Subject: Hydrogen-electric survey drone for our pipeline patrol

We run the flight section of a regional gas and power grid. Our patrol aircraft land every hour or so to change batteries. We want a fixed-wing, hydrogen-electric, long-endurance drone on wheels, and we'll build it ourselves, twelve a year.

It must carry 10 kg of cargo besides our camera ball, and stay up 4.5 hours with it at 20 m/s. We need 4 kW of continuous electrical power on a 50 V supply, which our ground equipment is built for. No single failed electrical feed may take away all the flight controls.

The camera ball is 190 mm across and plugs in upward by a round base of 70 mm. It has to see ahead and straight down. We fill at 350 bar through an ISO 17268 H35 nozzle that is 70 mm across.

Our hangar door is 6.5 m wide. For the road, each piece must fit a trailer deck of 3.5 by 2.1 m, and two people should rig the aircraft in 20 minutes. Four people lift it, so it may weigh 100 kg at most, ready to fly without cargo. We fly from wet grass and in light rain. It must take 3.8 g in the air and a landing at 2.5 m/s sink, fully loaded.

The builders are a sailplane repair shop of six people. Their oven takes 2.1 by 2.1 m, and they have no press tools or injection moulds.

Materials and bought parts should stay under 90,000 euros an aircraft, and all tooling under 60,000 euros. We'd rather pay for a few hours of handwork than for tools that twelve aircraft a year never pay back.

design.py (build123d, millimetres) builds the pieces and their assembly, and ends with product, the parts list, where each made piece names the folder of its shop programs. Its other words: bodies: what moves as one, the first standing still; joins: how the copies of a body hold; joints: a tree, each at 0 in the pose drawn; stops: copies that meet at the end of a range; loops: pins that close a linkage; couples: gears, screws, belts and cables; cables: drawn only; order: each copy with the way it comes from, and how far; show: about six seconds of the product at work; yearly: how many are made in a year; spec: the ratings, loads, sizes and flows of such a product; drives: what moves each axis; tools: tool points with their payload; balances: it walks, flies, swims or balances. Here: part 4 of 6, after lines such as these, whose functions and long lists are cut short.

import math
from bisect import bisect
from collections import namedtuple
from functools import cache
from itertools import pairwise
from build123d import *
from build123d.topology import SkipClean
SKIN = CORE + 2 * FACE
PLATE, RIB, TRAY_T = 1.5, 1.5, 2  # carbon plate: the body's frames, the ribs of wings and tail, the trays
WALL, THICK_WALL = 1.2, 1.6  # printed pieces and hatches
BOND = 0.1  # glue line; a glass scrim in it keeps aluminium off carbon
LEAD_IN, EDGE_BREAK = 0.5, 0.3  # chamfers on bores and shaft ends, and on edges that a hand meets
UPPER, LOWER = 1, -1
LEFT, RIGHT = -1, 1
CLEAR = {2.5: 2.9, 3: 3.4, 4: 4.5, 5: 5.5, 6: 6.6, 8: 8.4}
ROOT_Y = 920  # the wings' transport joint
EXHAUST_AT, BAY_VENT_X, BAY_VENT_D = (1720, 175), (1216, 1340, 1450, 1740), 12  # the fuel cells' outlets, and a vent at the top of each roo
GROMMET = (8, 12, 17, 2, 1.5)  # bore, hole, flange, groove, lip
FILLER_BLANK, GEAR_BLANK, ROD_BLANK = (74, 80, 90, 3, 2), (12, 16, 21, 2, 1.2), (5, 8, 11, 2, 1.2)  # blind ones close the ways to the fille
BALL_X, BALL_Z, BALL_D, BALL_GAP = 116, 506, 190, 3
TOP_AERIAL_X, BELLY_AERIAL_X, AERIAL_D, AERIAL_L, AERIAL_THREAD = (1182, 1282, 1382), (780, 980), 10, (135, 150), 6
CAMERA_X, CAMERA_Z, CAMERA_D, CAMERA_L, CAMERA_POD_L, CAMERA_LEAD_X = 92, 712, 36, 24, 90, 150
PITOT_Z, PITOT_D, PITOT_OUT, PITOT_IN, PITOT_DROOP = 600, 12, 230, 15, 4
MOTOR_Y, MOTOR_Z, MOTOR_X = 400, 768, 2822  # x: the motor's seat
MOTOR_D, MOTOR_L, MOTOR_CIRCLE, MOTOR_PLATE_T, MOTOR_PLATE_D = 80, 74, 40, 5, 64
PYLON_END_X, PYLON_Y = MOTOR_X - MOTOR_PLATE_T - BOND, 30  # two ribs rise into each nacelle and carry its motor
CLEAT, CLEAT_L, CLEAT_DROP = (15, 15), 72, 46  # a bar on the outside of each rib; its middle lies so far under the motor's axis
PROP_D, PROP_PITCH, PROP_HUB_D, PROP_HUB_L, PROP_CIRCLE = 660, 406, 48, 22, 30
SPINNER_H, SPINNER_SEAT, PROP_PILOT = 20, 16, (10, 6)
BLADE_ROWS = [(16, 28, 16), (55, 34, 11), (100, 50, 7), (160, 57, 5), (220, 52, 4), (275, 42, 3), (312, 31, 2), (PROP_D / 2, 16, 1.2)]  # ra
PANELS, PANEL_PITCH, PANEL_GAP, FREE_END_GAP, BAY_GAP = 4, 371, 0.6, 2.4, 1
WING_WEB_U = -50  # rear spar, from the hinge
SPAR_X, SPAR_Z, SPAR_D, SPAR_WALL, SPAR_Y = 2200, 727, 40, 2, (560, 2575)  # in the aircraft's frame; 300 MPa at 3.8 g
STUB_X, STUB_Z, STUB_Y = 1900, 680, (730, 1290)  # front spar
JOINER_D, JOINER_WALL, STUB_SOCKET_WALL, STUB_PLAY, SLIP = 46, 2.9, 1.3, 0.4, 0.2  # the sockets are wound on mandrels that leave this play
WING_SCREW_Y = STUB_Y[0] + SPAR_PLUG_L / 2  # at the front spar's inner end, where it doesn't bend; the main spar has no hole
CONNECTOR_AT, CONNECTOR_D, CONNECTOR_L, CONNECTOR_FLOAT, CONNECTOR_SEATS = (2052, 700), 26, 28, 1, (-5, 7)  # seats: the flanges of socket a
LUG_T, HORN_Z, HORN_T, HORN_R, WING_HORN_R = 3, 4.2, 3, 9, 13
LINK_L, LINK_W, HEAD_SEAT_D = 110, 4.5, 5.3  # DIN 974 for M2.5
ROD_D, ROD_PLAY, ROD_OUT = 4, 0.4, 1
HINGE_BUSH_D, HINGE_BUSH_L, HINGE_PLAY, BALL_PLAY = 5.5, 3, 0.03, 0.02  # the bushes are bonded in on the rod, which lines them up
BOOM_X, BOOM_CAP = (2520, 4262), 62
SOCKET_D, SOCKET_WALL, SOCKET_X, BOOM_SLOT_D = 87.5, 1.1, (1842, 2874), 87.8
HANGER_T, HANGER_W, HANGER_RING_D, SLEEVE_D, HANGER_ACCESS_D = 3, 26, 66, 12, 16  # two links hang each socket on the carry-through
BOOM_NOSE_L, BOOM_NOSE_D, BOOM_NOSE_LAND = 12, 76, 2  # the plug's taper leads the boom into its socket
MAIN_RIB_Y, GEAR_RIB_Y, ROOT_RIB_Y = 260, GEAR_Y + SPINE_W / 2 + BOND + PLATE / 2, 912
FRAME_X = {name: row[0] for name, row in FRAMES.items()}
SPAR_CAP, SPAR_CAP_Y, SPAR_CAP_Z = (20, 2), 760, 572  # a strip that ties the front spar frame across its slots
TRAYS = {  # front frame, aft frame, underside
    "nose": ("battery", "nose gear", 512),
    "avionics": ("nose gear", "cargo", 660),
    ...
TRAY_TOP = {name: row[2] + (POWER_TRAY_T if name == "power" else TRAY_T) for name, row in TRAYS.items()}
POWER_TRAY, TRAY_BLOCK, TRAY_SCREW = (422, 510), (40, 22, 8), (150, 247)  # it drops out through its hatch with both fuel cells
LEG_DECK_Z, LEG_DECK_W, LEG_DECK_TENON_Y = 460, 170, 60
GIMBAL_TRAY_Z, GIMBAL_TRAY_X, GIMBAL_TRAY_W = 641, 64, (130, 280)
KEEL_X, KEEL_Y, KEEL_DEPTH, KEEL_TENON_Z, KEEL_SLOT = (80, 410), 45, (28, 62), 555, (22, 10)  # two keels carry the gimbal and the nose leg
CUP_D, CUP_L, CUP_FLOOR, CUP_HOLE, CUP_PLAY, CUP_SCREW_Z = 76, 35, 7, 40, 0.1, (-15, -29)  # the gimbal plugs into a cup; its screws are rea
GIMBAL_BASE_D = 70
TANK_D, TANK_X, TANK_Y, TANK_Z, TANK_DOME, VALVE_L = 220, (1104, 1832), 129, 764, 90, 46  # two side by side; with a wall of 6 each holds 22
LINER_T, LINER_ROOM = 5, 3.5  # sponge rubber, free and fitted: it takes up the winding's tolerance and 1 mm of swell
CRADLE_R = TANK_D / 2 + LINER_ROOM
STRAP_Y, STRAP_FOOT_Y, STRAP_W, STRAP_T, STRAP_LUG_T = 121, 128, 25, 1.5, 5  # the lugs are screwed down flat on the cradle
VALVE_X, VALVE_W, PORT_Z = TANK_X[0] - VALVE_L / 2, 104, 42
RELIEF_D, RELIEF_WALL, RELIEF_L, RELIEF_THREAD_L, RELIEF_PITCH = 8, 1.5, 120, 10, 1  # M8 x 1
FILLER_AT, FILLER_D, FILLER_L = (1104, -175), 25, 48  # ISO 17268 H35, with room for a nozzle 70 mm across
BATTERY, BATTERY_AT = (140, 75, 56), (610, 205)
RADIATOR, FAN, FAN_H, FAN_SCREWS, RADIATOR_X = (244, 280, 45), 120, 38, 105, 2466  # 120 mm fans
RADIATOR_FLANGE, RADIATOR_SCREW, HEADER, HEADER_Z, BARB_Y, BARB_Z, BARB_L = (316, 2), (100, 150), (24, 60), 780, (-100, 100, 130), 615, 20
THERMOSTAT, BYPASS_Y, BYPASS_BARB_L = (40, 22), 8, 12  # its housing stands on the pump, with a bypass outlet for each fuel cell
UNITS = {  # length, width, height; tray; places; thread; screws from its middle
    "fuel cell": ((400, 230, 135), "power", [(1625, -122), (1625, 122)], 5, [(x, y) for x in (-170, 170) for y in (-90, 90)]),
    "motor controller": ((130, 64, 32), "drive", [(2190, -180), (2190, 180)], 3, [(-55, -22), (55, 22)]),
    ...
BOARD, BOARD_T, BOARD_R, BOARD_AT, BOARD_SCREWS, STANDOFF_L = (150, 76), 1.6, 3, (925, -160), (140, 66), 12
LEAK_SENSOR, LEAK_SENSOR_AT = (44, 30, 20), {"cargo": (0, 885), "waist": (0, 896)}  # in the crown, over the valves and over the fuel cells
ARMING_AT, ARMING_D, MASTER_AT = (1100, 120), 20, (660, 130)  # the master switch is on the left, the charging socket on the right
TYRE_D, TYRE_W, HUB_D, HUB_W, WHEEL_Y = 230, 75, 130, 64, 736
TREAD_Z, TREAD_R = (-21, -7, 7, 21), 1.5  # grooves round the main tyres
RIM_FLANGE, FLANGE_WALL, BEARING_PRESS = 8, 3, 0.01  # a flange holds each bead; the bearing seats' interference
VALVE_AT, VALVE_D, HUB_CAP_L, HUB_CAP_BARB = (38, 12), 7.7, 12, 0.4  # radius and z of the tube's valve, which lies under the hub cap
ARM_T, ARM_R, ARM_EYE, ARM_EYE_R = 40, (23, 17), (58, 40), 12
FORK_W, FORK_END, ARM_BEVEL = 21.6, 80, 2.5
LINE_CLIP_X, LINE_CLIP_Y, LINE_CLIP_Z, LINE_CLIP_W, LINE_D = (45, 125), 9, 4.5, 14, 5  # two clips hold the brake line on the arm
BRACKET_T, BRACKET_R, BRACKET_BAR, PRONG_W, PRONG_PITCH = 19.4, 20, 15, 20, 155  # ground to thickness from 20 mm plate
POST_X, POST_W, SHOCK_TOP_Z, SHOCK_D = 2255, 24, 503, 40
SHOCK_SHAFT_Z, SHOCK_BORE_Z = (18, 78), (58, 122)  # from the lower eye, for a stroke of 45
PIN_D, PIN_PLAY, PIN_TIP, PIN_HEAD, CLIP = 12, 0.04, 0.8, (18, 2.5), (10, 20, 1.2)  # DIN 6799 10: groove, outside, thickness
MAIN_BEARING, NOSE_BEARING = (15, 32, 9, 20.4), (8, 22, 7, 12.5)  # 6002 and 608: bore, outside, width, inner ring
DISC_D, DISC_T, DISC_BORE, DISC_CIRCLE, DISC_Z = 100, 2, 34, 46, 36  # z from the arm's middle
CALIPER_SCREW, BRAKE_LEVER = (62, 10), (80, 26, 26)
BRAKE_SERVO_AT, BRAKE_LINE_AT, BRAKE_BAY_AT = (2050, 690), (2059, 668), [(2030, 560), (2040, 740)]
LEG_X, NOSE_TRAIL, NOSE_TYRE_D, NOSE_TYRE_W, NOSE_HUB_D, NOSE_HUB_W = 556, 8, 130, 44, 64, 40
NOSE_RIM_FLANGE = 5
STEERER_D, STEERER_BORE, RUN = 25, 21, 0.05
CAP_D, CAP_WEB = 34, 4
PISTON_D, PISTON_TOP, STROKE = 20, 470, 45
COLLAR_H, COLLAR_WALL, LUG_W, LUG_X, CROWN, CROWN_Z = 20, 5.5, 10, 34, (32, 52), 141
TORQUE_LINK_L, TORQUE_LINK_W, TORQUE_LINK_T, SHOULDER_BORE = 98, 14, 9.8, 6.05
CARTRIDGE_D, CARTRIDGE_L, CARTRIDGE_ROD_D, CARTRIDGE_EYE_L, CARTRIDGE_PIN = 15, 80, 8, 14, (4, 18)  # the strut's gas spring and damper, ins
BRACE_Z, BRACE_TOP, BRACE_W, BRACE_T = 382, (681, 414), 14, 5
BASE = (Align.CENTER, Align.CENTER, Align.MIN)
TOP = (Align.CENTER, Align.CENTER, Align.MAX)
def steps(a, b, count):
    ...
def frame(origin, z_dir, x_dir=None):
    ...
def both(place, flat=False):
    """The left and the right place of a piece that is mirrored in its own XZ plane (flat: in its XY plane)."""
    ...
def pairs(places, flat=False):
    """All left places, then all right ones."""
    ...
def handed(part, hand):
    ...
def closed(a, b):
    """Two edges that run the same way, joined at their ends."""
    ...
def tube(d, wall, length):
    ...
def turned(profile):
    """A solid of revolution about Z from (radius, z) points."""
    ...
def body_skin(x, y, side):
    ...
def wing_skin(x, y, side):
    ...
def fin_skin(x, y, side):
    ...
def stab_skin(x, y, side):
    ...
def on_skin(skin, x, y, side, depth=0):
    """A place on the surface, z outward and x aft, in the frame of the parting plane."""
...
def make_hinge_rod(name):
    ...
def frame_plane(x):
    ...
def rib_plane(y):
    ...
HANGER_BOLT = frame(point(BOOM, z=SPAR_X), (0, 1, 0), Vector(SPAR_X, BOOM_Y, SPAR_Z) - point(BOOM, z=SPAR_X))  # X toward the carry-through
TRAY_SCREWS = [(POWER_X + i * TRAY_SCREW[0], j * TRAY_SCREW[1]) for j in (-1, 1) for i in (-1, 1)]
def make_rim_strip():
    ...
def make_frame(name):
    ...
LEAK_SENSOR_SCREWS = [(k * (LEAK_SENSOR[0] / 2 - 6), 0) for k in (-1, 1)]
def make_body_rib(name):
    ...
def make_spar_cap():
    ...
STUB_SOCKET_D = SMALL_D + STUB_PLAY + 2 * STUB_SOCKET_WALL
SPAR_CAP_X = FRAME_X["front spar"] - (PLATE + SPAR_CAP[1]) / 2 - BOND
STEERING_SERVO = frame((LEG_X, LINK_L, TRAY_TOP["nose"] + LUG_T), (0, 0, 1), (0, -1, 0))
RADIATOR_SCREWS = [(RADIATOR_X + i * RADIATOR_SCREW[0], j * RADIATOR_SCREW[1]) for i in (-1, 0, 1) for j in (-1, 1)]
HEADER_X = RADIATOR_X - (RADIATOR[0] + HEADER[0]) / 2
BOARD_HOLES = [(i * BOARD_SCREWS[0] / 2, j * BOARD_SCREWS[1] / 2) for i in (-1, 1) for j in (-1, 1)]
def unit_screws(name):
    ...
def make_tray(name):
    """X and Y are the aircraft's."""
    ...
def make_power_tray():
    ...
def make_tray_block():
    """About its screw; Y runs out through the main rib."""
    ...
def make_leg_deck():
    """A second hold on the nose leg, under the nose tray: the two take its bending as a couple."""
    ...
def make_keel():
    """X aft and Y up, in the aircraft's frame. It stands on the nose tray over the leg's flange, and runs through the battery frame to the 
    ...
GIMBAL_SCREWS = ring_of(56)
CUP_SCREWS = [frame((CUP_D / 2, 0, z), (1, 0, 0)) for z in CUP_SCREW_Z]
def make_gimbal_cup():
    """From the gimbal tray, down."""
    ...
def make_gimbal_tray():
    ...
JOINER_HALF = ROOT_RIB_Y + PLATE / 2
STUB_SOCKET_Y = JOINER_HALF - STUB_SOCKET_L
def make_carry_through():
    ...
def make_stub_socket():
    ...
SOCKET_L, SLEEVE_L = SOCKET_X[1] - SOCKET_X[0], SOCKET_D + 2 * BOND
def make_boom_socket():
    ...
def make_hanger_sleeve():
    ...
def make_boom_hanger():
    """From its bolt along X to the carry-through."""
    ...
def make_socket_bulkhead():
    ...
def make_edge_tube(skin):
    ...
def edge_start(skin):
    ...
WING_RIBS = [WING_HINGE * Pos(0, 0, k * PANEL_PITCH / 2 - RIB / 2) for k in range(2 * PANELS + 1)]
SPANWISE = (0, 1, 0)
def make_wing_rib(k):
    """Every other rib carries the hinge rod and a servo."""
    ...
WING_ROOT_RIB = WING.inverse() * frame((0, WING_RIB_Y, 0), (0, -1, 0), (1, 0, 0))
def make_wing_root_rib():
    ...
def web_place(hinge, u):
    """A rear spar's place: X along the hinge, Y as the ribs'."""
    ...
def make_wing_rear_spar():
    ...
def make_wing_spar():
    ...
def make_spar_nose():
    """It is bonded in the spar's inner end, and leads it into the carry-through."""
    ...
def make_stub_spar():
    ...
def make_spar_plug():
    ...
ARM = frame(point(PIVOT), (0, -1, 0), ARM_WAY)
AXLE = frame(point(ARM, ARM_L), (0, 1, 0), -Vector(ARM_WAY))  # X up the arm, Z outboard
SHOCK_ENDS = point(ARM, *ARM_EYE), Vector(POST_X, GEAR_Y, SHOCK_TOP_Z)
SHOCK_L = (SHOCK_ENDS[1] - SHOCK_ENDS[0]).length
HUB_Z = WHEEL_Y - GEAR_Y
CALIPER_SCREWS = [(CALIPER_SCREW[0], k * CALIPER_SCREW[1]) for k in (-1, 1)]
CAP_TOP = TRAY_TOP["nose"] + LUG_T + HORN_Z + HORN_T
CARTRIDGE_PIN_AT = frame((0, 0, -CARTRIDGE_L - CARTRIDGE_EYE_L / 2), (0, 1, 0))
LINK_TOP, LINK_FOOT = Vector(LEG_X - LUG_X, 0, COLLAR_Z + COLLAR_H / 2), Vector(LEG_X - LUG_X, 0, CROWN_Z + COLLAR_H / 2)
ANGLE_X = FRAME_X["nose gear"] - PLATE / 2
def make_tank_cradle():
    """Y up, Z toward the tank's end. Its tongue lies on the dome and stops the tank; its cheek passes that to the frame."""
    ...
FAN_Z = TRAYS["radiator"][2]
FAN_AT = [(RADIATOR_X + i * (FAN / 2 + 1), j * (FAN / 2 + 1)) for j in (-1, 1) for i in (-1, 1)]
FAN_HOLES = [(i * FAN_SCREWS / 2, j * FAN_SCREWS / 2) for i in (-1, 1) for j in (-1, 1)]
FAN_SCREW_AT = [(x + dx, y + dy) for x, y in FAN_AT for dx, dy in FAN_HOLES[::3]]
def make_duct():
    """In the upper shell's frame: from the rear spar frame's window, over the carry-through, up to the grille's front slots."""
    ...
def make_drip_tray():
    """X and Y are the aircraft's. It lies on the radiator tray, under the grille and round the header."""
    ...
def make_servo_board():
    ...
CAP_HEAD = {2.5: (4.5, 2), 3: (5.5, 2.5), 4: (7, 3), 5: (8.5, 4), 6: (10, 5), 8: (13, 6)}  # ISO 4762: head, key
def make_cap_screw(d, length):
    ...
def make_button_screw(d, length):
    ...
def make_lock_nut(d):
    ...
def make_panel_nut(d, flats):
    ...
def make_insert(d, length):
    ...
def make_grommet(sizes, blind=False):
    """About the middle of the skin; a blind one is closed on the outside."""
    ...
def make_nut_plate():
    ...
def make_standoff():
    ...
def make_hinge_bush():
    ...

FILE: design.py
def make_pushrod():
    with BuildPart() as part:
        with Locations((0, 0, LINK_W / 2)):
            with Locations(Rot(0, 90, 0)):
                Cylinder(1.5, LINK_L, align=BASE)
            with Locations((0, 0), (LINK_L, 0)):
                Cylinder(3.8, 3.2)
                Sphere(2.75 + BALL_PLAY / 2, mode=Mode.SUBTRACT)
    return part.part


def make_link_ball():
    with BuildPart() as part:
        with Locations((0, 0, LINK_W / 2)):
            Sphere(2.75)
            Cylinder(1.9, LINK_W)
            Cylinder(3, LINK_W, mode=Mode.INTERSECT)
            Cylinder(1.3, LINK_W, mode=Mode.SUBTRACT)
    return part.part


def make_motor_stator():
    """Four M4 on a 40 mm circle."""
    with BuildPart() as part:
        add(turned([(6, 0), (MOTOR_D / 2 - 3, 0), (MOTOR_D / 2 - 3, 8), (MOTOR_D / 2 - 6, 8), (MOTOR_D / 2 - 6, MOTOR_L - 14), (6, MOTOR_L - 14)]))
        with Locations(ring_of(MOTOR_CIRCLE)):
            Cylinder(2, 9, align=BASE, mode=Mode.SUBTRACT)
    return part.part


ROTOR_END = MOTOR_L + PROP_PILOT[1]


def make_motor_rotor():
    r, lid, pilot = MOTOR_D / 2, MOTOR_L - 12, PROP_PILOT[0] / 2
    with BuildPart() as part:
        add(turned([(0, 1), (5.98, 1), (5.98, lid), (r - 5.5, lid), (r - 5.5, 9), (r, 9), (r, lid + 3), (PROP_HUB_D / 2, MOTOR_L), (pilot, MOTOR_L), (pilot, ROTOR_END), (0, ROTOR_END)]))
        with Locations([(*p, MOTOR_L) for p in ring_of(PROP_CIRCLE)] + [(0, 0, ROTOR_END)]):
            Cylinder(2, 10, align=TOP, mode=Mode.SUBTRACT)
        with Locations([(*p, lid) for p in ring_of(MOTOR_D - 19, 8, 0)]):
            Cylinder(4, 12, align=BASE, mode=Mode.SUBTRACT)
    return part.part


def make_propeller(hand):
    """26 x 16 inches; it blows toward +Z. The left one turns right-handed about Z."""
    sections = []
    for radius, chord, thick in BLADE_ROWS:
        twist = min(math.degrees(math.atan2(PROP_PITCH, 2 * math.pi * radius)), 0.8 * radius)
        place = Plane(Pos(radius, 0, PROP_HUB_L / 2) * Rot(-twist, 0, 0))
        faces = [Edge.make_three_point_arc(*(place.from_local_coords((0, k * chord / 2, way * (0.3 if k else thick / 2))) for k in (-1, 0, 1))) for way in (-1, 1)]
        sections.append(closed(*faces))
    with BuildPart() as part:
        Cylinder(PROP_HUB_D / 2, PROP_HUB_L, align=BASE, rotation=(0, 0, 90))
        with PolarLocations(0, 2):
            add(Solid.make_loft(sections))
        Cylinder(5.025, PROP_HUB_L, align=BASE, mode=Mode.SUBTRACT)
        with Locations(ring_of(PROP_CIRCLE)):
            Cylinder(2.15, 3 * PROP_HUB_L, mode=Mode.SUBTRACT)
    return handed(part.part, -hand)


def flanged_tyre(diameter, width, rim, rim_width, flange, grooves=()):
    """Its beads lie between the rim's flanges."""
    crown, beads = 0.42 * width, rim_width - 2 * FLANGE_WALL
    with BuildPart() as part:
        with BuildSketch(Plane.XZ) as sketch:
            with Locations((rim / 2, 0)):
                Rectangle((diameter - rim) / 2, width, align=(Align.MIN, Align.CENTER))
            fillet(sketch.vertices().group_by(Axis.X)[-1], crown)
            chamfer(sketch.vertices().group_by(Axis.X)[0], (width - beads) / 2)
            with Locations((rim / 2, 0)):
                Rectangle(flange, beads, align=(Align.MAX, Align.CENTER))
            for z in grooves:
                with Locations((diameter / 2 - crown + math.sqrt(crown**2 - (abs(z) - width / 2 + crown) ** 2), z)):
                    Circle(TREAD_R, mode=Mode.SUBTRACT)
        revolve(axis=Axis.Z)
    return part.part


VALVE_HOLE = frame((VALVE_AT[0] - VALVE_D, 0, VALVE_AT[1]), (1, 0, 0))
DISH_R = HUB_D / 2 - RIM_FLANGE - FLANGE_WALL


def make_main_tyre():
    """With its tube and the angled valve."""
    with BuildPart() as part:
        add(flanged_tyre(TYRE_D, TYRE_W, HUB_D, HUB_W, RIM_FLANGE, TREAD_Z))
        with Locations(VALVE_HOLE):
            Cylinder(VALVE_D / 2 + LEAD_IN, HUB_D / 4, align=BASE)
        with Locations((VALVE_AT[0], 0, VALVE_AT[1])):
            Cylinder(VALVE_D / 2, HUB_W / 2 - VALVE_AT[1] - 2, align=BASE)
    return part.part


def make_nose_tyre():
    return flanged_tyre(NOSE_TYRE_D, NOSE_TYRE_W, NOSE_HUB_D, NOSE_HUB_W, NOSE_RIM_FLANGE)


def split_rim(diameter, width, flange, bearing, bolt, boss=0):
    """Two flanged halves round two bearing seats, bolted together in the outer one's dish. boss: how far the brake disc's seat stands out."""
    lip, r, half, seat, neck = diameter / 2, diameter / 2 - flange, width / 2, (bearing[1] - BEARING_PRESS) / 2, bearing[1] / 2 + 4
    bore = [(seat, half), (seat, half - bearing[2]), (seat - 2, half - bearing[2]), (seat - 2, bearing[2] - half), (seat, bearing[2] - half), (seat, -half - boss)]
    inner = [(neck + 8 * bool(boss), -half - boss), (neck + 8 * bool(boss), 4 - half), (r - 4, 4 - half), (r - 3, -half)]
    bed = [(lip, -half), (lip, FLANGE_WALL - half), (r, FLANGE_WALL - half), (r, -LEAD_IN)]
    with BuildPart() as part:
        add(turned([*bore, *inner, *bed, (r - LEAD_IN, 0), *((radius, -z) for radius, z in bed[::-1]), (r - FLANGE_WALL, half), (r - FLANGE_WALL, FLANGE_WALL), (neck, FLANGE_WALL), (neck, half)]))
        with BuildSketch(Plane.XY.offset(FLANGE_WALL)):
            with Locations(ring_of(neck + r - FLANGE_WALL, 6, 30)):
                RegularPolygon(CAP_HEAD[bolt][0] / 2, 6, major_radius=False)
        extrude(amount=0.7 * bolt)
    return part.part


def make_main_hub():
    boss = HUB_Z - HUB_W / 2 - DISC_Z - DISC_T
    with BuildPart() as part:
        add(split_rim(HUB_D, HUB_W, RIM_FLANGE, MAIN_BEARING, 5, boss))
        with Locations([(*p, -HUB_W / 2 - boss) for p in ring_of(DISC_CIRCLE)]):
            Cylinder(2, 10, align=BASE, mode=Mode.SUBTRACT)
        with Locations(VALVE_HOLE):
            Cylinder(VALVE_D / 2 + 1, HUB_D / 2, align=BASE, mode=Mode.SUBTRACT)
        with Locations((0, 0, HUB_W / 2 - HUB_CAP_L - 0.2)):  # groove for the cap's barbs
            add(tube(2 * (DISH_R + HUB_CAP_BARB + 0.2), 1, 2.6), mode=Mode.SUBTRACT)
    return part.part


def make_hub_cap():
    """It lies on the rim at z = 0, and snaps into the dish by six fingers."""
    r, hole = DISH_R - BOND, 9.5
    finger = [(r, 0), (r, 2.5 - HUB_CAP_L), (DISH_R + HUB_CAP_BARB, 2 - HUB_CAP_L), (r - 0.2, -HUB_CAP_L), (r - WALL, -HUB_CAP_L), (r - WALL, 0)]
    with BuildPart() as part:
        add(turned([(hole, 1), (hole, 1 + WALL), (r + FLANGE_WALL, WALL), (r + FLANGE_WALL, 0), *finger]))
        with PolarLocations(r, 6):
            Box(HUB_CAP_L * 2, 0.8 * r, HUB_CAP_L, align=TOP, mode=Mode.SUBTRACT)
    return part.part


def make_nose_hub():
    return split_rim(NOSE_HUB_D, NOSE_HUB_W, NOSE_RIM_FLANGE, NOSE_BEARING, 3)


def make_caliper():
    """In the axle's frame."""
    x, z, _ = BRAKE_LEVER
    with BuildPart() as part:
        with BuildSketch(Plane.XY.offset(ARM_T / 2)):
            with Locations((DISC_D / 2 + 4, 0)):
                RectangleRounded(38, 40, 8)
        extrude(amount=DISC_Z - ARM_T / 2 + 14)
        with Locations((0, 0, DISC_Z + DISC_T / 2)):
            Cylinder(DISC_D / 2 + 2, DISC_T + 0.6, mode=Mode.SUBTRACT)
        with Locations([(x - 2, y, z) for y in (-6, 6)]):
            Box(14, 5, 12)
        with Locations(Pos(x, 0, z) * Rot(90, 0, 0)):
            Cylinder(2.5, 20, mode=Mode.SUBTRACT)
        with Locations([(*p, ARM_T / 2) for p in CALIPER_SCREWS]):
            Cylinder(2.5, 11, align=BASE, mode=Mode.SUBTRACT)
    return part.part


def make_brake_lever():
    x, z, length = BRAKE_LEVER
    with BuildPart() as part:
        with Locations(Pos(x, 0, z) * Rot(90, 0, 0)):
            Cylinder(2.47, 17)
            Cylinder(5, 6.6)
        with Locations((x, 0, z)):
            Box(6, 5, length + 3, align=BASE)
    return part.part


def make_line_clip():
    """The line runs along X."""
    with BuildPart() as part:
        Box(LINE_CLIP_W, LINE_CLIP_W, 1.5, align=BASE)
        with Locations(Pos(0, 0, LINE_CLIP_Z) * Rot(0, 90, 0)):
            Cylinder(LINE_D / 2 + 1.7, LINE_CLIP_W / 2)
            Cylinder(LINE_D / 2 + BOND, LINE_CLIP_W, mode=Mode.SUBTRACT)
    return part.part


def make_shock_shaft():
    """Z from its eye toward the other."""
    with BuildPart() as part:
        with Locations(Rot(90, 0, 0)):
            Cylinder(10, FORK_W - 0.2)
        Cylinder(6, 20, align=BASE)
        with Locations((0, 0, SHOCK_SHAFT_Z[0])):
            Cylinder(SHOCK_D / 2 - 5, SHOCK_SHAFT_Z[1] - SHOCK_SHAFT_Z[0], align=BASE)
        with Locations(Rot(90, 0, 0)):
            Cylinder(PIN_D / 2, FORK_W, mode=Mode.SUBTRACT)
    return part.part


def make_shock_body():
    """Its clevis straddles the post; the reservoir hangs below it."""
    r, top, (mouth, floor) = SHOCK_D / 2, SHOCK_L - 24, SHOCK_BORE_Z
    with BuildPart() as part:
        add(turned([(r - 4.95, mouth), (r - 2, mouth), (r, mouth + 4), (r, top - 4), (r - 4, top), (0, top), (0, floor), (r - 4.95, floor)]))
        with BuildSketch(Plane.XZ.offset(BRACKET_T / 2 + 0.1), Plane.XZ.offset(-ARM_T / 2)):
            with Locations((0, SHOCK_L - 14)):
                SlotCenterToCenter(28, 20, rotation=90)
            with Locations((0, SHOCK_L)):
                Circle(PIN_D / 2, mode=Mode.SUBTRACT)
        extrude(amount=(ARM_T - BRACKET_T) / 2 - 0.1)
        with Locations((-r - 13, 0, top + 14)):
            Cylinder(12, 66, align=TOP)
            Cylinder(9, 18, align=BASE)  # the damping's adjuster
        with Locations((-r - 6, 0, top - 12)):
            Box(20, 14, 14)
    return part.part


def make_cartridge_body():
    """From its top, down; its eye is pinned in the piston."""
    r, rod, gland, end = CARTRIDGE_D / 2, CARTRIDGE_ROD_D / 2, -12, -CARTRIDGE_L - CARTRIDGE_EYE_L
    room = [(0, gland - 6 - STROKE), (r - 1.5, gland - 6 - STROKE), (r - 1.5, gland), (rod + 0.03, gland), (rod + 0.03, 0)]
    with BuildPart() as part:
        add(turned([*room, (r, 0), (r, LEAD_IN - CARTRIDGE_L), (r - LEAD_IN, -CARTRIDGE_L), (rod, -CARTRIDGE_L), (rod, end + LEAD_IN), (rod - LEAD_IN, end), (0, end)]))
        with Locations(CARTRIDGE_PIN_AT):
            Cylinder(CARTRIDGE_PIN[0] / 2 + RUN, CARTRIDGE_D, mode=Mode.SUBTRACT)
    return part.part


CARTRIDGE_STUD = round(CAP_TOP - CAP_WEB - PISTON_TOP, 1), round(CAP_TOP + 7 - PISTON_TOP, 1)


def make_cartridge_rod():
    """Its M4 stud passes through the steering cap."""
    head, rod, (shoulder, top) = CARTRIDGE_D / 2 - 1.55, CARTRIDGE_ROD_D / 2, CARTRIDGE_STUD
    return turned([(0, -18), (head, -18), (head, -12), (rod, -12), (rod, shoulder), (2, shoulder), (2, top), (0, top)])


GIMBAL_TOP = GIMBAL_TRAY_Z - BALL_Z


def make_gimbal_base():
    """About the ball's centre."""
    r = GIMBAL_BASE_D / 2
    with BuildPart() as part:
        add(turned([(12, BALL_D / 2 + 3), (r, BALL_D / 2 + 3), (r, GIMBAL_TOP - CUP_FLOOR - 1), (r - 1, GIMBAL_TOP - CUP_FLOOR), (0, GIMBAL_TOP - CUP_FLOOR), (0, BALL_D / 2 + 20), (12, BALL_D / 2 + 20)]))
        with Locations((0, 0, GIMBAL_TOP)), Locations(CUP_SCREWS):
            Cylinder(2, 14, align=TOP, mode=Mode.SUBTRACT)
    return part.part


def make_gimbal_yoke():
    r, half = BALL_D / 2, 0.31 * BALL_D
    with BuildPart() as part:
        Sphere(r, rotation=(90, 0, 0))
        with BuildSketch(Plane.XZ.offset(-half)):
            Polygon((0, 0), (-0.7 * r, 2 * r), (-2 * r, 2 * r), (-2 * r, -2 * r), (2 * r, -2 * r), (2 * r, r), align=None)
        extrude(amount=2 * half, mode=Mode.SUBTRACT)
        add(gimbal_drum(r - 3, half, 10), mode=Mode.SUBTRACT)
        with Locations((0, 0, r - 2.5)):
            Cylinder(11.95, 22.5, align=BASE)
    return part.part


def gimbal_drum(radius, half, pin):
    with BuildPart() as part:
        Sphere(radius, rotation=(90, 0, 0))
        Box(BALL_D, 2 * half, BALL_D, mode=Mode.INTERSECT)
        Cylinder(pin, 2 * half + 20, rotation=(90, 0, 0))
    return part.part


def make_gimbal_ball():
    r = BALL_D / 2 - 4
    with BuildPart() as part:
        add(gimbal_drum(r, 0.31 * BALL_D - 0.5, 9.95))
        with BuildSketch(Plane.YZ.offset(12 - r)):
            Circle(r)
        extrude(amount=-20, mode=Mode.SUBTRACT)
        with BuildSketch(Plane.YZ.offset(17 - r)):  # daylight and thermal cameras, range finder
            with Locations((0, -16)):
                Circle(23)
            with Locations((-17, 22)):
                Circle(13)
            with Locations((18, 21)):
                Circle(10)
        extrude(amount=-20, mode=Mode.SUBTRACT)
    return part.part


def make_aerial(length, grip=12):
    r = AERIAL_D / 2
    return turned([(0, -grip), (AERIAL_THREAD / 2, -grip), (AERIAL_THREAD / 2, 0), (r + 1, 0), (r + 1, 14), (r, 18), (r - 1, length - 2), (r - 3, length), (0, length)])


def make_pitot():
    r = PITOT_D / 2
    return turned([(1, -PITOT_IN), (r, -PITOT_IN), (r, PITOT_OUT - 16), (2, PITOT_OUT), (1, PITOT_OUT)])


def make_camera():
    r = CAMERA_D / 2 - 3 - BOND
    return turned([(0, 3), (r - 5, 3), (r - 4, 1), (r, 1), (r, CAMERA_L), (0, CAMERA_L)])


def make_tank():
    """Z aft from the neck, which has a 3/4-16 UNF thread."""
    r, length = TANK_D / 2, TANK_X[1] - TANK_X[0]
    with BuildPart() as part:
        with BuildSketch(Plane.XZ):
            with Locations((0, TANK_DOME + 14), (0, length - TANK_DOME)):
                Ellipse(r, TANK_DOME)
            with Locations((0, TANK_DOME + 14)):
                Rectangle(TANK_D, length - 2 * TANK_DOME - 14, align=(Align.CENTER, Align.MIN))
            Rectangle(44, 30, align=(Align.CENTER, Align.MIN))
            Rectangle(19.05, 22, align=(Align.CENTER, Align.MIN), mode=Mode.SUBTRACT)
            split(bisect_by=Plane.YZ)
        revolve(axis=Axis.Z)
    return part.part


def make_tank_valve():
    with BuildPart() as part:
        add(turned([(0, 18), (19.05 / 2, 18), (19.05 / 2, 0), (24, 0), (24, -VALVE_L), (0, -VALVE_L)]))
        with Locations((0, 0, -VALVE_L / 2)):
            Cylinder(15, VALVE_W, rotation=(0, 90, 0))  # solenoid and regulator
            Cylinder(7, 2 * PORT_Z, rotation=(90, 0, 0))  # filler and relief
        with Locations(Pos(0, PORT_Z, -VALVE_L / 2) * Rot(90, 0, 0)):
            Cylinder(RELIEF_D / 2, RELIEF_THREAD_L, align=BASE, mode=Mode.SUBTRACT)
    return part.part


def make_relief_pipe():
    return tube(RELIEF_D, RELIEF_WALL, RELIEF_L)


def make_relief_cap():
    """It is stretched over the pipe, keeps the rain out, and blows off."""
    r = (RELIEF_D - SLIP) / 2
    return turned([(0, 0), (r, 0), (r, -8), (r + 1.2, -8), (r + 1.2, 0), (r, 1.2), (0, 1.2)])


def make_filler():
    """Its flange lies under the cargo tray, and its mouth looks down."""
    r, neck = FILLER_D / 2, ARMING_D / 2
    return turned([(0, 22), (neck, 22), (neck, 0), (r + 4, 0), (r + 4, -6), (r, -6), (r, 2 - FILLER_L), (r - 2, -FILLER_L), (6, -FILLER_L), (6, 14 - FILLER_L), (0, 14 - FILLER_L)])


def make_tank_strap():
    with BuildPart() as part:
        with BuildSketch(Plane.XY.offset(-STRAP_W / 2)):
            Circle(CRADLE_R + STRAP_T)
            Rectangle(2 * STRAP_FOOT_Y, 2 * STRAP_LUG_T)
            Circle(CRADLE_R, mode=Mode.SUBTRACT)
            split(bisect_by=Plane.XZ)
        extrude(amount=STRAP_W)
        with Locations([Pos(x, 0) * Rot(90, 0, 0) for x in (-STRAP_Y, STRAP_Y)]):
            Cylinder(CLEAR[5] / 2, 4 * STRAP_LUG_T, mode=Mode.SUBTRACT)
    return part.part


def make_tank_liner():
    """Half a turn, as thick as it is before the tank squeezes it."""
    with BuildPart() as part:
        with BuildSketch(Plane.XY.offset(-STRAP_W / 2)):
            Circle(CRADLE_R)
            Circle(CRADLE_R - LINER_T, mode=Mode.SUBTRACT)
            split(bisect_by=Plane.XZ.offset(1))
        extrude(amount=STRAP_W)
    return part.part


def make_battery():
    with BuildPart() as part:
        Box(*BATTERY, align=BASE)
        chamfer(part.edges().filter_by(Axis.X), 3)
    return part.part


def make_battery_strap():
    with BuildPart() as part:
        with BuildSketch(Plane.YZ.offset(-STRAP_W / 2)):
            with Locations((0, (BATTERY[2] - TRAY_T) / 2)):
                Rectangle(BATTERY[1] + 3, BATTERY[2] + TRAY_T + 3)
                Rectangle(BATTERY[1], BATTERY[2] + TRAY_T, mode=Mode.SUBTRACT)
        extrude(amount=STRAP_W)
    return part.part


def housing(size, thread, screws, ribs=0):
    """A case on z = 0, tapped from below, with ribs on its lid and a recess for the terminals at each end."""
    length, width, high = size
    with BuildPart() as part:
        with BuildSketch():
            RectangleRounded(length, width, 4)
        extrude(amount=high)
        with Locations([(k * length / 2, 0, high) for k in (-1, 1)]):
            Box(length / 6, width / 2, high / 3, align=TOP, mode=Mode.SUBTRACT)
        if ribs:
            with Locations([(0, y, high) for y in steps(-0.4 * width, 0.4 * width, ribs)]):
                Box(0.7 * length, 0.4 * width / ribs, high / 5, align=TOP, mode=Mode.SUBTRACT)
        with Locations(screws):
            Cylinder(thread / 2, 2.6 * thread, align=BASE, mode=Mode.SUBTRACT)
    return part.part


def make_unit(name):
    size, _, _, thread, screws = UNITS[name]
    return housing(size, thread, screws, {"fuel cell": 12, "motor controller": 6, "buck-boost converter": 6, "converter": 5, "regulator": 4}.get(name, 0))


BYPASS_Z = UNITS["pump"][0][2] + THERMOSTAT[1]


def make_pump():
    with BuildPart() as part:
        add(make_unit("pump"))
        with Locations((0, 0, BYPASS_Z)):
            Cylinder(THERMOSTAT[0] / 2, THERMOSTAT[1], align=TOP)
            with Locations((0, -BYPASS_Y), (0, BYPASS_Y)):
                Cylinder(4, BYPASS_BARB_L, align=BASE)
    return part.part


def make_leak_sensor():
    return housing(LEAK_SENSOR, 3, LEAK_SENSOR_SCREWS)


def make_radiator():
    """X and Y are the aircraft's; it hangs by its flange at z = 0. The header's cap is the circuit's highest point, under the grille."""
    length, _, high = RADIATOR
    with BuildPart() as part:
        with Locations((RADIATOR_X, 0, 0)):
            Box(*RADIATOR, align=TOP)
            Box(length, *RADIATOR_FLANGE, align=TOP)
        with Locations([(x, 0) for x, _ in FAN_AT[:2]]), GridLocations(8, 0, 12, 1):
            Box(6, 2 * FAN, high, align=TOP, mode=Mode.SUBTRACT)
        with Locations((HEADER_X, 0, 0)):
            Box(*HEADER, high, align=TOP)
            Cylinder(HEADER[0] / 2 - 2, HEADER_Z - FAN_Z, align=BASE)
        with Locations((HEADER_X, 0, HEADER_Z - FAN_Z)):
            Cylinder(HEADER[0] / 2, 12, align=TOP)
        with Locations([Pos(RADIATOR_X - length / 2, y, BARB_Z - FAN_Z) * Rot(0, -90, 0) for y in BARB_Y]):
            Cylinder(5, BARB_L, align=BASE)
        with Locations(RADIATOR_SCREWS):
            Cylinder(CLEAR[3] / 2, high, mode=Mode.SUBTRACT)
        with Locations(FAN_SCREW_AT):
            Cylinder(2, 10, align=TOP, mode=Mode.SUBTRACT)
    return part.part


def make_fan_frame():
    with BuildPart() as part:
        with BuildSketch():
            RectangleRounded(FAN, FAN, 6)
            Circle(FAN / 2 - 2, mode=Mode.SUBTRACT)
            with Locations(FAN_HOLES):
                Circle(CLEAR[4] / 2, mode=Mode.SUBTRACT)
        extrude(amount=FAN_H)
        with BuildSketch():
            Circle(21)
            Rectangle(FAN - 2, 4)
            Rectangle(4, FAN - 2)
        extrude(amount=3)
        Cylinder(4, 16, align=BASE)
    return part.part


def make_fan_wheel():
    with BuildPart() as part:
        add(turned([(4.03, 3.5), (21, 3.5), (21, FAN_H - 2), (0, FAN_H - 2), (0, 16), (4.03, 16)]))
        with Locations([Rot(0, 0, 360 * k / 7) * Pos(36, 0, 13) * Rot(-35, 0, 0) for k in range(7)]):
            Box(39, 24, 1.2)
    return part.part


def make_socket():
    """A keyed blind-mate socket, its mouth on z = 0. Its insert floats in the flanged shell."""
    r, seat, bore = CONNECTOR_D / 2, CONNECTOR_SEATS[0] + BOND, CONNECTOR_D / 2 - 4.9
    gap = [(r - 1, 0), (r - 1, 4 - CONNECTOR_L), (r - 1 - CONNECTOR_FLOAT, 4 - CONNECTOR_L), (r - 1 - CONNECTOR_FLOAT, 0)]
    return turned([(0, -CONNECTOR_L), (r, -CONNECTOR_L), (r, seat), (r + 4, seat), (r + 4, seat + 2), (r, seat + 2), (r, 0), *gap, (bore + 1.5, 0), (bore, -2.5), (bore, -12), (0, -12)])


def make_plug():
    r, seat = CONNECTOR_D / 2, CONNECTOR_SEATS[1] - BOND
    return turned([(0, -11), (r - 6, -11), (r - 5, -9), (r - 5, 1), (r, 1), (r, seat - 2), (r + 4, seat - 2), (r + 4, seat), (r, seat), (r, CONNECTOR_L), (0, CONNECTOR_L)])


def make_arming_socket():
    r = ARMING_D / 2
    return turned([(0, -26), (r, -26), (r, 0), (r + 3, 0), (r + 3, 2), (r - 3, 2), (r - 3, -16), (0, -16)])


def make_master_switch():
    r = ARMING_D / 2
    return turned([(0, -26), (r, -26), (r, 0), (r + 3, 0), (r + 3, 2), (r - 2, 2), (r - 2, 1), (0, 1)])


def make_arming_plug():
    r = ARMING_D / 2
    return turned([(0, -15), (r - 3, -15), (r - 3, 2), (r - 1, 2), (r - 1, 9), (0, 9)])


# ---------------------------------------------------------------- places
FLIP = Rot(180, 0, 0)

CONTROLS = [WING * hinge for hinge in PANEL_HINGES] + [STAB * ELEVATOR_HINGE, FIN * RUDDER_HINGE]
SERVOS = [place * Pos(-LINK_L, 0, -RIB) for place in CONTROLS]
BRAKE_SERVO = frame((BRAKE_SERVO_AT[0], GEAR_RIB_Y + PLATE / 2 + LUG_T, BRAKE_SERVO_AT[1]), (0, 1, 0), (0, 0, -1))
STEERING = STEERING_SERVO * Pos(LINK_L, 0, RIB)
HORN = Rot(0, 0, 90)
SHOCK_PINS = [ARM * Pos(*ARM_EYE), frame(SHOCK_ENDS[1], (0, -1, 0), (1, 0, 0))]
WHEEL = AXLE * Pos(0, 0, HUB_Z)
TANK_YS = (-TANK_Y, TANK_Y)
CRADLE_FRAMES = {"front cradle": -1, "aft cradle": 1}  # and the end of the tank that each stops
CRADLES = [frame((FRAME_X[name], y, TANK_Z), (end, 0, 0), (0, end, 0)) for y in TANK_YS for name, end in CRADLE_FRAMES.items()]
STRAP_SCREWS = [Pos(place.position) * Pos(0, y, 0) * FLIP for place in CRADLES for y in (-STRAP_Y, STRAP_Y)]
RELIEFS, FILLER = [Pos(VALVE_X, y, TANK_Z + PORT_Z - RELIEF_THREAD_L) for y in TANK_YS], Pos(*FILLER_AT, TRAYS["cargo"][2])
TANKS = [frame((TANK_X[0], y, TANK_Z), (1, 0, 0), (0, 1, 0)) for y in TANK_YS]
WING_CONNECTOR = frame((CONNECTOR_AT[0], ROOT_Y - 1, CONNECTOR_AT[1]), SPANWISE, (1, 0, 0))
BOOM_CONNECTOR = BOOM * Pos(0, 0, BOOM_X[0] - BOOM_NOSE_L - CONNECTOR_SEATS[1])
LEAKS = [frame((FRAME_X[name] + PLATE / 2, *spot), (1, 0, 0), (0, 1, 0)) for name, spot in LEAK_SENSOR_AT.items()]
CLEATS = [frame((MOTOR_X - MOTOR_PLATE_T, hand * MOTOR_Y + k * CLEAT_HEEL_Y, CLEAT_Z), (0, 0, k), (0, k, 0)) for hand in (LEFT, RIGHT) for k in (-1, 1)]
HORN_RADII = [WING_HORN_R] * PANELS + [HORN_R] * 2
FREE_ENDS = {k: WING_PANEL_END for k in range(PANELS)} | {len(CONTROLS) - 1: RUDDER_END}
BRACE_ANGLE = frame((ANGLE_X, 0, 0), (0, 0, 1), (0, 1, 0))
LEG, GIMBAL, ARMING = Pos(LEG_X, 0, 0), Pos(BALL_X, 0, BALL_Z), belly(*ARMING_AT)
COLLAR, CROWN_AT, BRACE_COLLAR = Pos(LEG_X, 0, LINK_TOP.Z), Pos(LEG_X, 0, LINK_FOOT.Z), Pos(LEG_X, 0, BRACE_Z) * Rot(0, 180, 0)
LINK_PLAY = (LUG_W - TORQUE_LINK_T) / 2
COVERED_BAYS = [(WING, wing_skin, LOWER, SERVO_BAYS), (STAB, stab_skin, LOWER, [ELEVATOR_SERVO_BAY]), (FIN, fin_skin, UPPER, [RUDDER_SERVO_BAY]), (BODY, body_skin, LOWER, BELLY_BAYS)]
BOARD_PLACE = Pos(*BOARD_AT, TRAY_TOP["avionics"])


def across(spot, y, way=1):
    """A place at that y whose Z runs across the aircraft."""
    return frame((spot.X, y, spot.Z), (0, way, 0), (1, 0, 0))


def on_links(u, v, turn=Pos(0, 0, 0)):
    """A place on each pushrod; the steering's comes last."""
    return pairs([control * Pos(u, r, v) * turn for control, r in zip(CONTROLS, HORN_RADII)]) + [STEERING * Pos(u, HORN_R, v) * turn]


def under(tray, points):
    return [Pos(*p, TRAYS[tray][2]) * FLIP for p in points]


def unit_places(name):
    return [Pos(*p, TRAY_TOP[UNITS[name][1]]) for p in UNITS[name][2]]


def panel_skin_places(k, side):
    return both(CONTROLS[k] * panel_rim(k, side))


def skin_place(place, side, hand):
    return both(place)[hand > 0] * SHELL_AT[side]


SMALL_UNITS = {tray: [name for name in UNITS if UNITS[name][1] == tray] for tray in ("drive", "avionics")}

if __name__ == "__main__":
    assembly = Compound(children=[
        BODY * SHELL_AT[UPPER] * make_fore_shell(),  # Fore shell-1
        BODY * SHELL_AT[UPPER] * make_aft_deck(),  # Aft deck-1
        BODY * SHELL_AT[LOWER] * make_front_belly(),  # Front belly-1
        BODY * SHELL_AT[LOWER] * make_centre_belly(),  # Centre belly-1
        BODY * SHELL_AT[LOWER] * make_aft_belly(),  # Aft belly-1
        BODY * SHELL_AT[LOWER] * make_hatch("nose"),  # Nose hatch-1
        BODY * SHELL_AT[LOWER] * make_hatch("avionics"),  # Avionics hatch-1
        BODY * SHELL_AT[LOWER] * make_hatch("power"),  # Power hatch-1
        BODY * SHELL_AT[LOWER] * make_hatch("radiator"),  # Radiator hatch-1
        *at([screw.place * Pos(0, 0, -SKIN - 0.8 * BOND) * FLIP for screw in COVER_SCREWS] + [Pos(*p, TRAY_TOP["radiator"]) for p in RADIATOR_SCREWS], make_nut_plate()),  # Nut plate
        *at([screw.place * Pos(0, 0, WALL + BOND) for screw in COVER_SCREWS], make_button_screw(3, 8)),  # Cover screw
        *at([place * Pos(0, 0, -SKIN / 2) for place in GROMMETS], make_grommet(GROMMET)),  # Grommet
        belly(*FILLER_AT) * Pos(0, 0, -FILLER_BLANK[3] / 2) * make_grommet(FILLER_BLANK, True),  # Filler blanking grommet-1
        *at([place * Pos(0, 0, -SKIN / 2) for place in GEAR_PORTS], make_grommet(GEAR_BLANK, True)),  # Gear blanking grommet
        *at(pairs([TAIL_PLANES[skin] * on_skin(skin, *rod_port(skin), OUTSIDE[skin]) * Pos(0, 0, -SKIN / 2) for skin in TAIL_PLANES]), make_grommet(ROD_BLANK, True)),  # Tail blanking grommet
        *at([back(x, 0) * Pos(0, 0, BOND / 2) for x in BAY_VENT_X], make_vent_cowl()),  # Vent cowl
        BODY * SHELL_AT[LOWER] * make_baffle("avionics"),  # Avionics baffle-1
        BODY * SHELL_AT[LOWER] * make_baffle("power"),  # Power baffle-1
        BODY * SHELL_AT[UPPER] * GRILLE_TILT.inverse() * make_grille(),  # Grille-1
        BODY * SHELL_AT[UPPER] * make_camera_fairing(),  # Camera fairing-1
        CAMERA * make_camera(),  # Nose camera-1
        BODY * SHELL_AT[LOWER] * make_pitot_block(),  # Pitot block-1
        PITOT * make_pitot(),  # Pitot probe-1
        *at([back(x, 0) for x in TOP_AERIAL_X], make_aerial(AERIAL_L[0])),  # Top antenna
        *at([belly(x, 0) * Pos(0, 0, WALL + BOND) for x in BELLY_AERIAL_X], make_aerial(AERIAL_L[1])),  # Belly antenna
        *at([back(x, 0) * Pos(0, 0, -SKIN - 0.02) * FLIP for x in TOP_AERIAL_X] + [belly(x, 0) * Pos(0, 0, BOND - 0.02) * FLIP for x in BELLY_AERIAL_X], make_panel_nut(AERIAL_THREAD, 10)),  # Antenna nut
        ARMING * make_arming_socket(),  # Arming socket-1
        ARMING * make_arming_plug(),  # Arming plug-1
        ARMING * Pos(0, 0, -SKIN - BOND) * FLIP * make_panel_nut(ARMING_D, 24),  # Arming nut-1
        MASTERS[0] * make_master_switch(),  # Master switch-1
        MASTERS[1] * make_arming_socket(),  # Charging socket-1
        *at([place * Pos(0, 0, -SKIN - BOND) * FLIP for place in MASTERS], make_panel_nut(ARMING_D, 24)),  # Panel nut
        GIMBAL * make_gimbal_base(),  # Gimbal base-1
        GIMBAL * make_gimbal_yoke(),  # Gimbal yoke-1
        GIMBAL * make_gimbal_ball(),  # Sensor ball-1
        GIMBAL * Pos(0, 0, GIMBAL_TOP) * make_gimbal_cup(),  # Gimbal cup-1
        *at([Pos(BALL_X + x, y, GIMBAL_TRAY_Z + TRAY_T) for x, y in GIMBAL_SCREWS], make_cap_screw(4, 8)),  # Cup screw, thread lock
        *at([GIMBAL * Pos(0, 0, GIMBAL_TOP) * place for place in CUP_SCREWS], make_cap_screw(4, 12)),  # Gimbal screw, thread lock
        BODY * frame_plane(FRAME_X["nose"]).location * make_frame("nose"),  # Nose frame-1
        BODY * frame_plane(FRAME_X["battery"]).location * make_frame("battery"),  # Battery frame-1
        BODY * frame_plane(FRAME_X["nose gear"]).location * make_frame("nose gear"),  # Nose gear frame-1
        BODY * frame_plane(FRAME_X["cargo"]).location * make_frame("cargo"),  # Cargo frame-1
        BODY * frame_plane(FRAME_X["front cradle"]).location * make_frame("front cradle"),  # Front cradle frame-1
        BODY * frame_plane(FRAME_X["waist"]).location * make_frame("waist"),  # Waist frame-1
        BODY * frame_plane(FRAME_X["aft cradle"]).location * make_frame("aft cradle"),  # Aft cradle frame-1
        BODY * frame_plane(FRAME_X["front spar"]).location * make_frame("front spar"),  # Front spar frame-1
        BODY * frame_plane(FRAME_X["rear spar"]).location * make_frame("rear spar"),  # Rear spar frame-1
        BODY * frame_plane(FRAME_X["deck"]).location * make_frame("deck"),  # Deck frame-1
        *at(both(BODY * rib_plane(MAIN_RIB_Y).location, True), make_body_rib("main")),  # Main rib
        *at(both(BODY * rib_plane(MOTOR_Y).location, True), make_body_rib("nacelle")),  # Nacelle rib
        *at(both(BODY * rib_plane(MOTOR_Y - PYLON_Y).location, True), make_body_rib("inner pylon")),  # Inner pylon rib
        *at(both(BODY * rib_plane(MOTOR_Y + PYLON_Y).location, True), make_body_rib("outer pylon")),  # Outer pylon rib
        *at(both(BODY * rib_plane(GEAR_RIB_Y).location, True), make_body_rib("gear")),  # Gear rib
        *at(both(BODY * rib_plane(ROOT_RIB_Y).location, True), make_body_rib("root")),  # Root rib
        *at(both(BODY, True), make_rim_strip()),  # Rim strip
        frame((SPAR_CAP_X, 0, SPAR_CAP_Z), SPANWISE, (0, 0, 1)) * make_spar_cap(),  # Spar cap-1
        Pos(0, 0, GIMBAL_TRAY_Z) * make_gimbal_tray(),  # Gimbal tray-1
        *at(both(BODY * rib_plane(KEEL_Y).location, True), make_keel()),  # Keel
        Pos(0, 0, LEG_DECK_Z) * make_leg_deck(),  # Leg deck-1
        Pos(0, 0, TRAYS["nose"][2]) * make_tray("nose"),  # Nose tray-1
        Pos(0, 0, TRAYS["avionics"][2]) * make_tray("avionics"),  # Avionics tray-1
        Pos(0, 0, TRAYS["cargo"][2]) * make_tray("cargo"),  # Cargo tray-1
        Pos(0, 0, TRAYS["power"][2]) * make_power_tray(),  # Power tray-1
        *at(pairs([Pos(*p, TRAY_TOP["power"] + TRAY_BLOCK[2] / 2) for p in TRAY_SCREWS[2:]], True), make_tray_block()),  # Tray block
        *at(under("power", TRAY_SCREWS), make_button_screw(5, 12)),  # Tray screw, thread lock
        Pos(0, 0, TRAYS["drive"][2]) * make_tray("drive"),  # Drive tray-1
        Pos(0, 0, TRAYS["radiator"][2]) * make_tray("radiator"),  # Radiator tray-1
        frame((SPAR_X, -JOINER_HALF, SPAR_Z), SPANWISE, (0, 0, 1)) * make_carry_through(),  # Carry-through tube-1
        *at(both(frame((STUB_X, STUB_SOCKET_Y, STUB_Z), SPANWISE, (0, 0, 1))), make_stub_socket()),  # Front spar socket
        *at(both(BOOM * Pos(0, 0, SOCKET_X[0])), make_boom_socket()),  # Boom socket
        *at(both(HANGER_BOLT * Pos(0, 0, -SLEEVE_L / 2)), make_hanger_sleeve()),  # Hanger sleeve
        *at(pairs([HANGER_BOLT * turn * Pos(0, 0, SLEEVE_L / 2) for turn in (FLIP, Pos(0, 0, 0))]), make_boom_hanger()),  # Boom hanger
        *at(both(HANGER_BOLT * Pos(0, 0, SLEEVE_L / 2 + HANGER_T)), make_cap_screw(8, 110)),  # Hanger bolt
        *at(both(HANGER_BOLT * FLIP * Pos(0, 0, SLEEVE_L / 2 + HANGER_T)), make_lock_nut(8)),  # Hanger nut
        *at(both(BOOM_CONNECTOR * Pos(0, 0, CONNECTOR_SEATS[0] - PLATE)), make_socket_bulkhead()),  # Socket bulkhead
        *at(pairs([WING_CONNECTOR, BOOM_CONNECTOR]), make_socket()),  # Harness socket
        *at(pairs([WING_CONNECTOR, BOOM_CONNECTOR]), make_plug()),  # Harness plug
        *at(TANKS, make_tank()),  # Hydrogen tank
        *at(TANKS, make_tank_valve()),  # Tank valve
        *at(RELIEFS, make_relief_pipe()),  # Relief pipe
        *at([place * Pos(0, 0, RELIEF_L) for place in RELIEFS], make_relief_cap()),  # Relief cap
        FILLER * make_filler(),  # Fill receptacle-1
        FILLER * Pos(0, 0, TRAY_T) * make_panel_nut(ARMING_D, 27),  # Receptacle nut-1
        *at(CRADLES, make_tank_cradle()),  # Tank cradle
        *at(CRADLES, make_tank_strap()),  # Tank strap
        *at([place * turn for turn in (FLIP, Pos(0, 0, 0)) for place in CRADLES], make_tank_liner()),  # Tank liner
        *at(STRAP_SCREWS, make_insert(5, 8)),  # Cradle insert
        *at([place * Pos(0, 0, STRAP_LUG_T) for place in STRAP_SCREWS], make_cap_screw(5, 12)),  # Strap screw, thread lock
        *at(unit_places("fuel cell"), make_unit("fuel cell")),  # Fuel cell
        *at(under("power", unit_screws("fuel cell")), make_button_screw(5, 12)),  # Fuel cell screw, thread lock
        *at(unit_places("motor controller"), make_unit("motor controller")),  # Motor controller
        *at(unit_places("contactor"), make_unit("contactor")),  # Contactor
        *at(unit_places("fuse box"), make_unit("fuse box")),  # Fuse box
        *at(unit_places("buck-boost converter"), make_unit("buck-boost converter")),  # Buck-boost converter
        *at(unit_places("converter"), make_unit("converter")),  # Converter
        *at(unit_places("fuse block"), make_unit("fuse block")),  # Fuse block
        *at(unit_places("pump"), make_pump()),  # Coolant pump
        *at(under("drive", [p for name in SMALL_UNITS["drive"] for p in unit_screws(name)]), make_button_screw(3, 8)),  # Drive tray screw, thread lock
        *at(unit_places("autopilot"), make_unit("autopilot")),  # Autopilot
        *at(unit_places("standby converter"), make_unit("standby converter")),  # Standby converter
        *at(unit_places("receiver"), make_unit("receiver")),  # Satellite receiver
        *at(unit_places("radio"), make_unit("radio")),  # Radio
        *at(unit_places("transponder"), make_unit("transponder")),  # Transponder
        *at(unit_places("regulator"), make_unit("regulator")),  # Servo regulator
        *at(under("avionics", [p for name in SMALL_UNITS["avionics"] for p in unit_screws(name)]), make_button_screw(3, 8)),  # Avionics screw, thread lock
        BOARD_PLACE * Pos(0, 0, STANDOFF_L) * make_servo_board(),  # Servo board-1
        *at([BOARD_PLACE * Pos(*p) for p in BOARD_HOLES], make_standoff()),  # Standoff
        *at([BOARD_PLACE * Pos(*p, -TRAY_T) * FLIP for p in BOARD_HOLES], make_button_screw(3, 8)),  # Standoff screw, thread lock
        *at([BOARD_PLACE * Pos(*p, STANDOFF_L + BOARD_T) for p in BOARD_HOLES], make_button_screw(3, 6)),  # Board screw, thread lock
        *at(LEAKS, make_leak_sensor()),  # Leak sensor
        *at([place * Pos(*p, -PLATE) * FLIP for place in LEAKS for p in LEAK_SENSOR_SCREWS], make_button_screw(3, 8)),  # Leak sensor screw
        *at(both(Pos(*BATTERY_AT, TRAY_TOP["nose"])), make_battery()),  # Battery
        *at(both(Pos(*BATTERY_AT, TRAY_TOP["nose"])), make_battery_strap()),  # Battery strap
        Pos(0, 0, FAN_Z) * make_radiator(),  # Radiator-1
        *at([Pos(*p, FAN_Z - RADIATOR_FLANGE[1]) * FLIP for p in RADIATOR_SCREWS], make_cap_screw(3, 10)),  # Radiator screw, thread lock
        *at([Pos(*p, FAN_Z) for p in FAN_AT], make_fan_frame()),  # Fan frame
        *at([Pos(*p, FAN_Z) for p in FAN_AT], make_fan_wheel()),  # Fan wheel
        BODY * SHELL_AT[UPPER] * make_duct(),  # Cooling duct-1
        Pos(0, 0, TRAY_TOP["radiator"] + BOND) * make_drip_tray(),  # Drip tray-1
        *at([Pos(*p, FAN_Z + FAN_H) for p in FAN_SCREW_AT], make_cap_screw(4, 45)),  # Fan screw, thread lock
        *at(CLEATS, make_motor_cleat()),  # Motor cleat
        *at([cleat * place for cleat in CLEATS for place in CLEAT_BOLTS], make_button_screw(4, 25)),  # Cleat screw
        *at([cleat * place * FLIP * Pos(0, 0, CLEAT[0] + PLATE) for cleat in CLEATS for place in CLEAT_BOLTS], make_lock_nut(4)),  # Cleat nut
        *at(both(MOTOR), make_motor_plate()),  # Motor plate
        *at(both(MOTOR), make_motor_stator()),  # Motor stator
        *at(both(MOTOR), make_motor_rotor()),  # Motor rotor
        *at(pairs([MOTOR * Pos(*p, -MOTOR_PLATE_T) * FLIP for p in ring_of(MOTOR_CIRCLE)]), make_cap_screw(4, 12)),  # Motor screw, thread lock
        *at(pairs([MOTOR * Pos(*p) for p in PLATE_SCREWS]), make_cap_screw(4, 16)),  # Motor plate screw, thread lock
        both(MOTOR * Pos(0, 0, MOTOR_L))[0] * make_propeller(LEFT),  # Left propeller-1
        both(MOTOR * Pos(0, 0, MOTOR_L))[1] * make_propeller(RIGHT),  # Right propeller-1
        *at(pairs([MOTOR * Pos(*p, MOTOR_L + PROP_HUB_L) for p in ring_of(PROP_CIRCLE)]), make_cap_screw(4, 30)),  # Propeller screw, thread lock
        *at(both(MOTOR * Pos(0, 0, MOTOR_L + PROP_HUB_L)), make_spinner()),  # Spinner
        *at(both(MOTOR * Pos(0, 0, MOTOR_L + PROP_HUB_L + SPINNER_SEAT)), make_cap_screw(4, 40)),  # Spinner screw, thread lock
        skin_place(WING, UPPER, LEFT) * make_wing_skin(UPPER, LEFT),  # Left upper wing skin-1
        skin_place(WING, LOWER, LEFT) * make_wing_skin(LOWER, LEFT),  # Left lower wing skin-1
        skin_place(WING, UPPER, RIGHT) * make_wing_skin(UPPER, RIGHT),  # Right upper wing skin-1
        skin_place(WING, LOWER, RIGHT) * make_wing_skin(LOWER, RIGHT),  # Right lower wing skin-1
        both(WING)[0] * make_wing_tip(LEFT),  # Left wing tip-1
        both(WING)[1] * make_wing_tip(RIGHT),  # Right wing tip-1
        *at(pairs([base * cover_place(skin, side, bay) for base, skin, side, bays in COVERED_BAYS for bay in bays]), make_servo_cover()),  # Servo cover
        *at(both(frame((SPAR_X, SPAR_Y[0], SPAR_Z), SPANWISE, (0, 0, 1))), make_wing_spar()),  # Wing spar
        *at(both(frame((SPAR_X, SPAR_Y[0], SPAR_Z), SPANWISE, (0, 0, 1))), make_spar_nose()),  # Spar nose
        *at(both(frame((STUB_X, STUB_Y[0], STUB_Z), SPANWISE, (0, 0, 1))), make_spar_plug()),  # Spar plug
        *at(both(Pos(STUB_X, WING_SCREW_Y, STUB_Z - STUB_SOCKET_D / 2) * FLIP), make_cap_screw(6, 16)),  # Wing screw, thread lock
        *at(both(frame((STUB_X, STUB_Y[0], STUB_Z), SPANWISE, (0, 0, 1))), make_stub_spar()),  # Front spar
        *at(both(WING * WING_ROOT_RIB, True), make_wing_root_rib()),  # Wing root rib
        *at(both(WING * WING_RIBS[0], True), make_wing_rib(0)),  # Wing rib A
        *at(both(WING * WING_RIBS[1], True), make_wing_rib(1)),  # Wing rib B
        *at(both(WING * WING_RIBS[2], True), make_wing_rib(2)),  # Wing rib C
        *at(both(WING * WING_RIBS[3], True), make_wing_rib(3)),  # Wing rib D
        *at(both(WING * WING_RIBS[4], True), make_wing_rib(4)),  # Wing rib E
        *at(both(WING * WING_RIBS[5], True), make_wing_rib(5)),  # Wing rib F
        *at(both(WING * WING_RIBS[6], True), make_wing_rib(6)),  # Wing rib G
        *at(both(WING * WING_RIBS[7], True), make_wing_rib(7)),  # Wing rib H
        *at(both(WING * WING_RIBS[8], True), make_wing_rib(8)),  # Wing rib I
        *at(both(WING * web_place(WING_HINGE, WING_WEB_U), True), make_wing_rear_spar()),  # Wing rear spar
        *at(both(WING * edge_start(wing_skin)), make_edge_tube(wing_skin)),  # Wing edge tube
        *at(pairs([control * Pos(0, 0, -HINGE_BUSH_L) for control in CONTROLS[1:PANELS]]), make_hinge_bush()),  # Wing rib bush
        *at(both(CONTROLS[0] * Pos(0, 0, -RIB - ROD_OUT)), make_hinge_rod("wing")),  # Wing hinge rod
        panel_skin_places(0, UPPER)[0] * make_panel_skin(0, UPPER, LEFT),  # Left inner flap upper skin-1
        panel_skin_places(0, LOWER)[0] * make_panel_skin(0, LOWER, LEFT),  # Left inner flap lower skin-1
        both(CONTROLS[0])[0] * make_horn_end(0, LEFT),  # Left inner flap end-1
        panel_skin_places(1, UPPER)[0] * make_panel_skin(1, UPPER, LEFT),  # Left outer flap upper skin-1
        panel_skin_places(1, LOWER)[0] * make_panel_skin(1, LOWER, LEFT),  # Left outer flap lower skin-1
        both(CONTROLS[1])[0] * make_horn_end(1, LEFT),  # Left outer flap end-1
        panel_skin_places(2, UPPER)[0] * make_panel_skin(2, UPPER, LEFT),  # Left inner aileron upper skin-1
        panel_skin_places(2, LOWER)[0] * make_panel_skin(2, LOWER, LEFT),  # Left inner aileron lower skin-1
        both(CONTROLS[2])[0] * make_horn_end(2, LEFT),  # Left inner aileron end-1
        panel_skin_places(3, UPPER)[0] * make_panel_skin(3, UPPER, LEFT),  # Left outer aileron upper skin-1
        panel_skin_places(3, LOWER)[0] * make_panel_skin(3, LOWER, LEFT),  # Left outer aileron lower skin-1
        both(CONTROLS[3])[0] * make_horn_end(3, LEFT),  # Left outer aileron end-1
        panel_skin_places(0, UPPER)[1] * make_panel_skin(0, UPPER, RIGHT),  # Right inner flap upper skin-1
        panel_skin_places(0, LOWER)[1] * make_panel_skin(0, LOWER, RIGHT),  # Right inner flap lower skin-1
        both(CONTROLS[0])[1] * make_horn_end(0, RIGHT),  # Right inner flap end-1
        *at(both(CONTROLS[0] * Pos(0, 0, panel_rib_v(0)), True), make_panel_rib(0)),  # Inner flap rib
        panel_skin_places(1, UPPER)[1] * make_panel_skin(1, UPPER, RIGHT),  # Right outer flap upper skin-1
        panel_skin_places(1, LOWER)[1] * make_panel_skin(1, LOWER, RIGHT),  # Right outer flap lower skin-1
        both(CONTROLS[1])[1] * make_horn_end(1, RIGHT),  # Right outer flap end-1
        *at(both(CONTROLS[1] * Pos(0, 0, panel_rib_v(1)), True), make_panel_rib(1)),  # Outer flap rib
        panel_skin_places(2, UPPER)[1] * make_panel_skin(2, UPPER, RIGHT),  # Right inner aileron upper skin-1
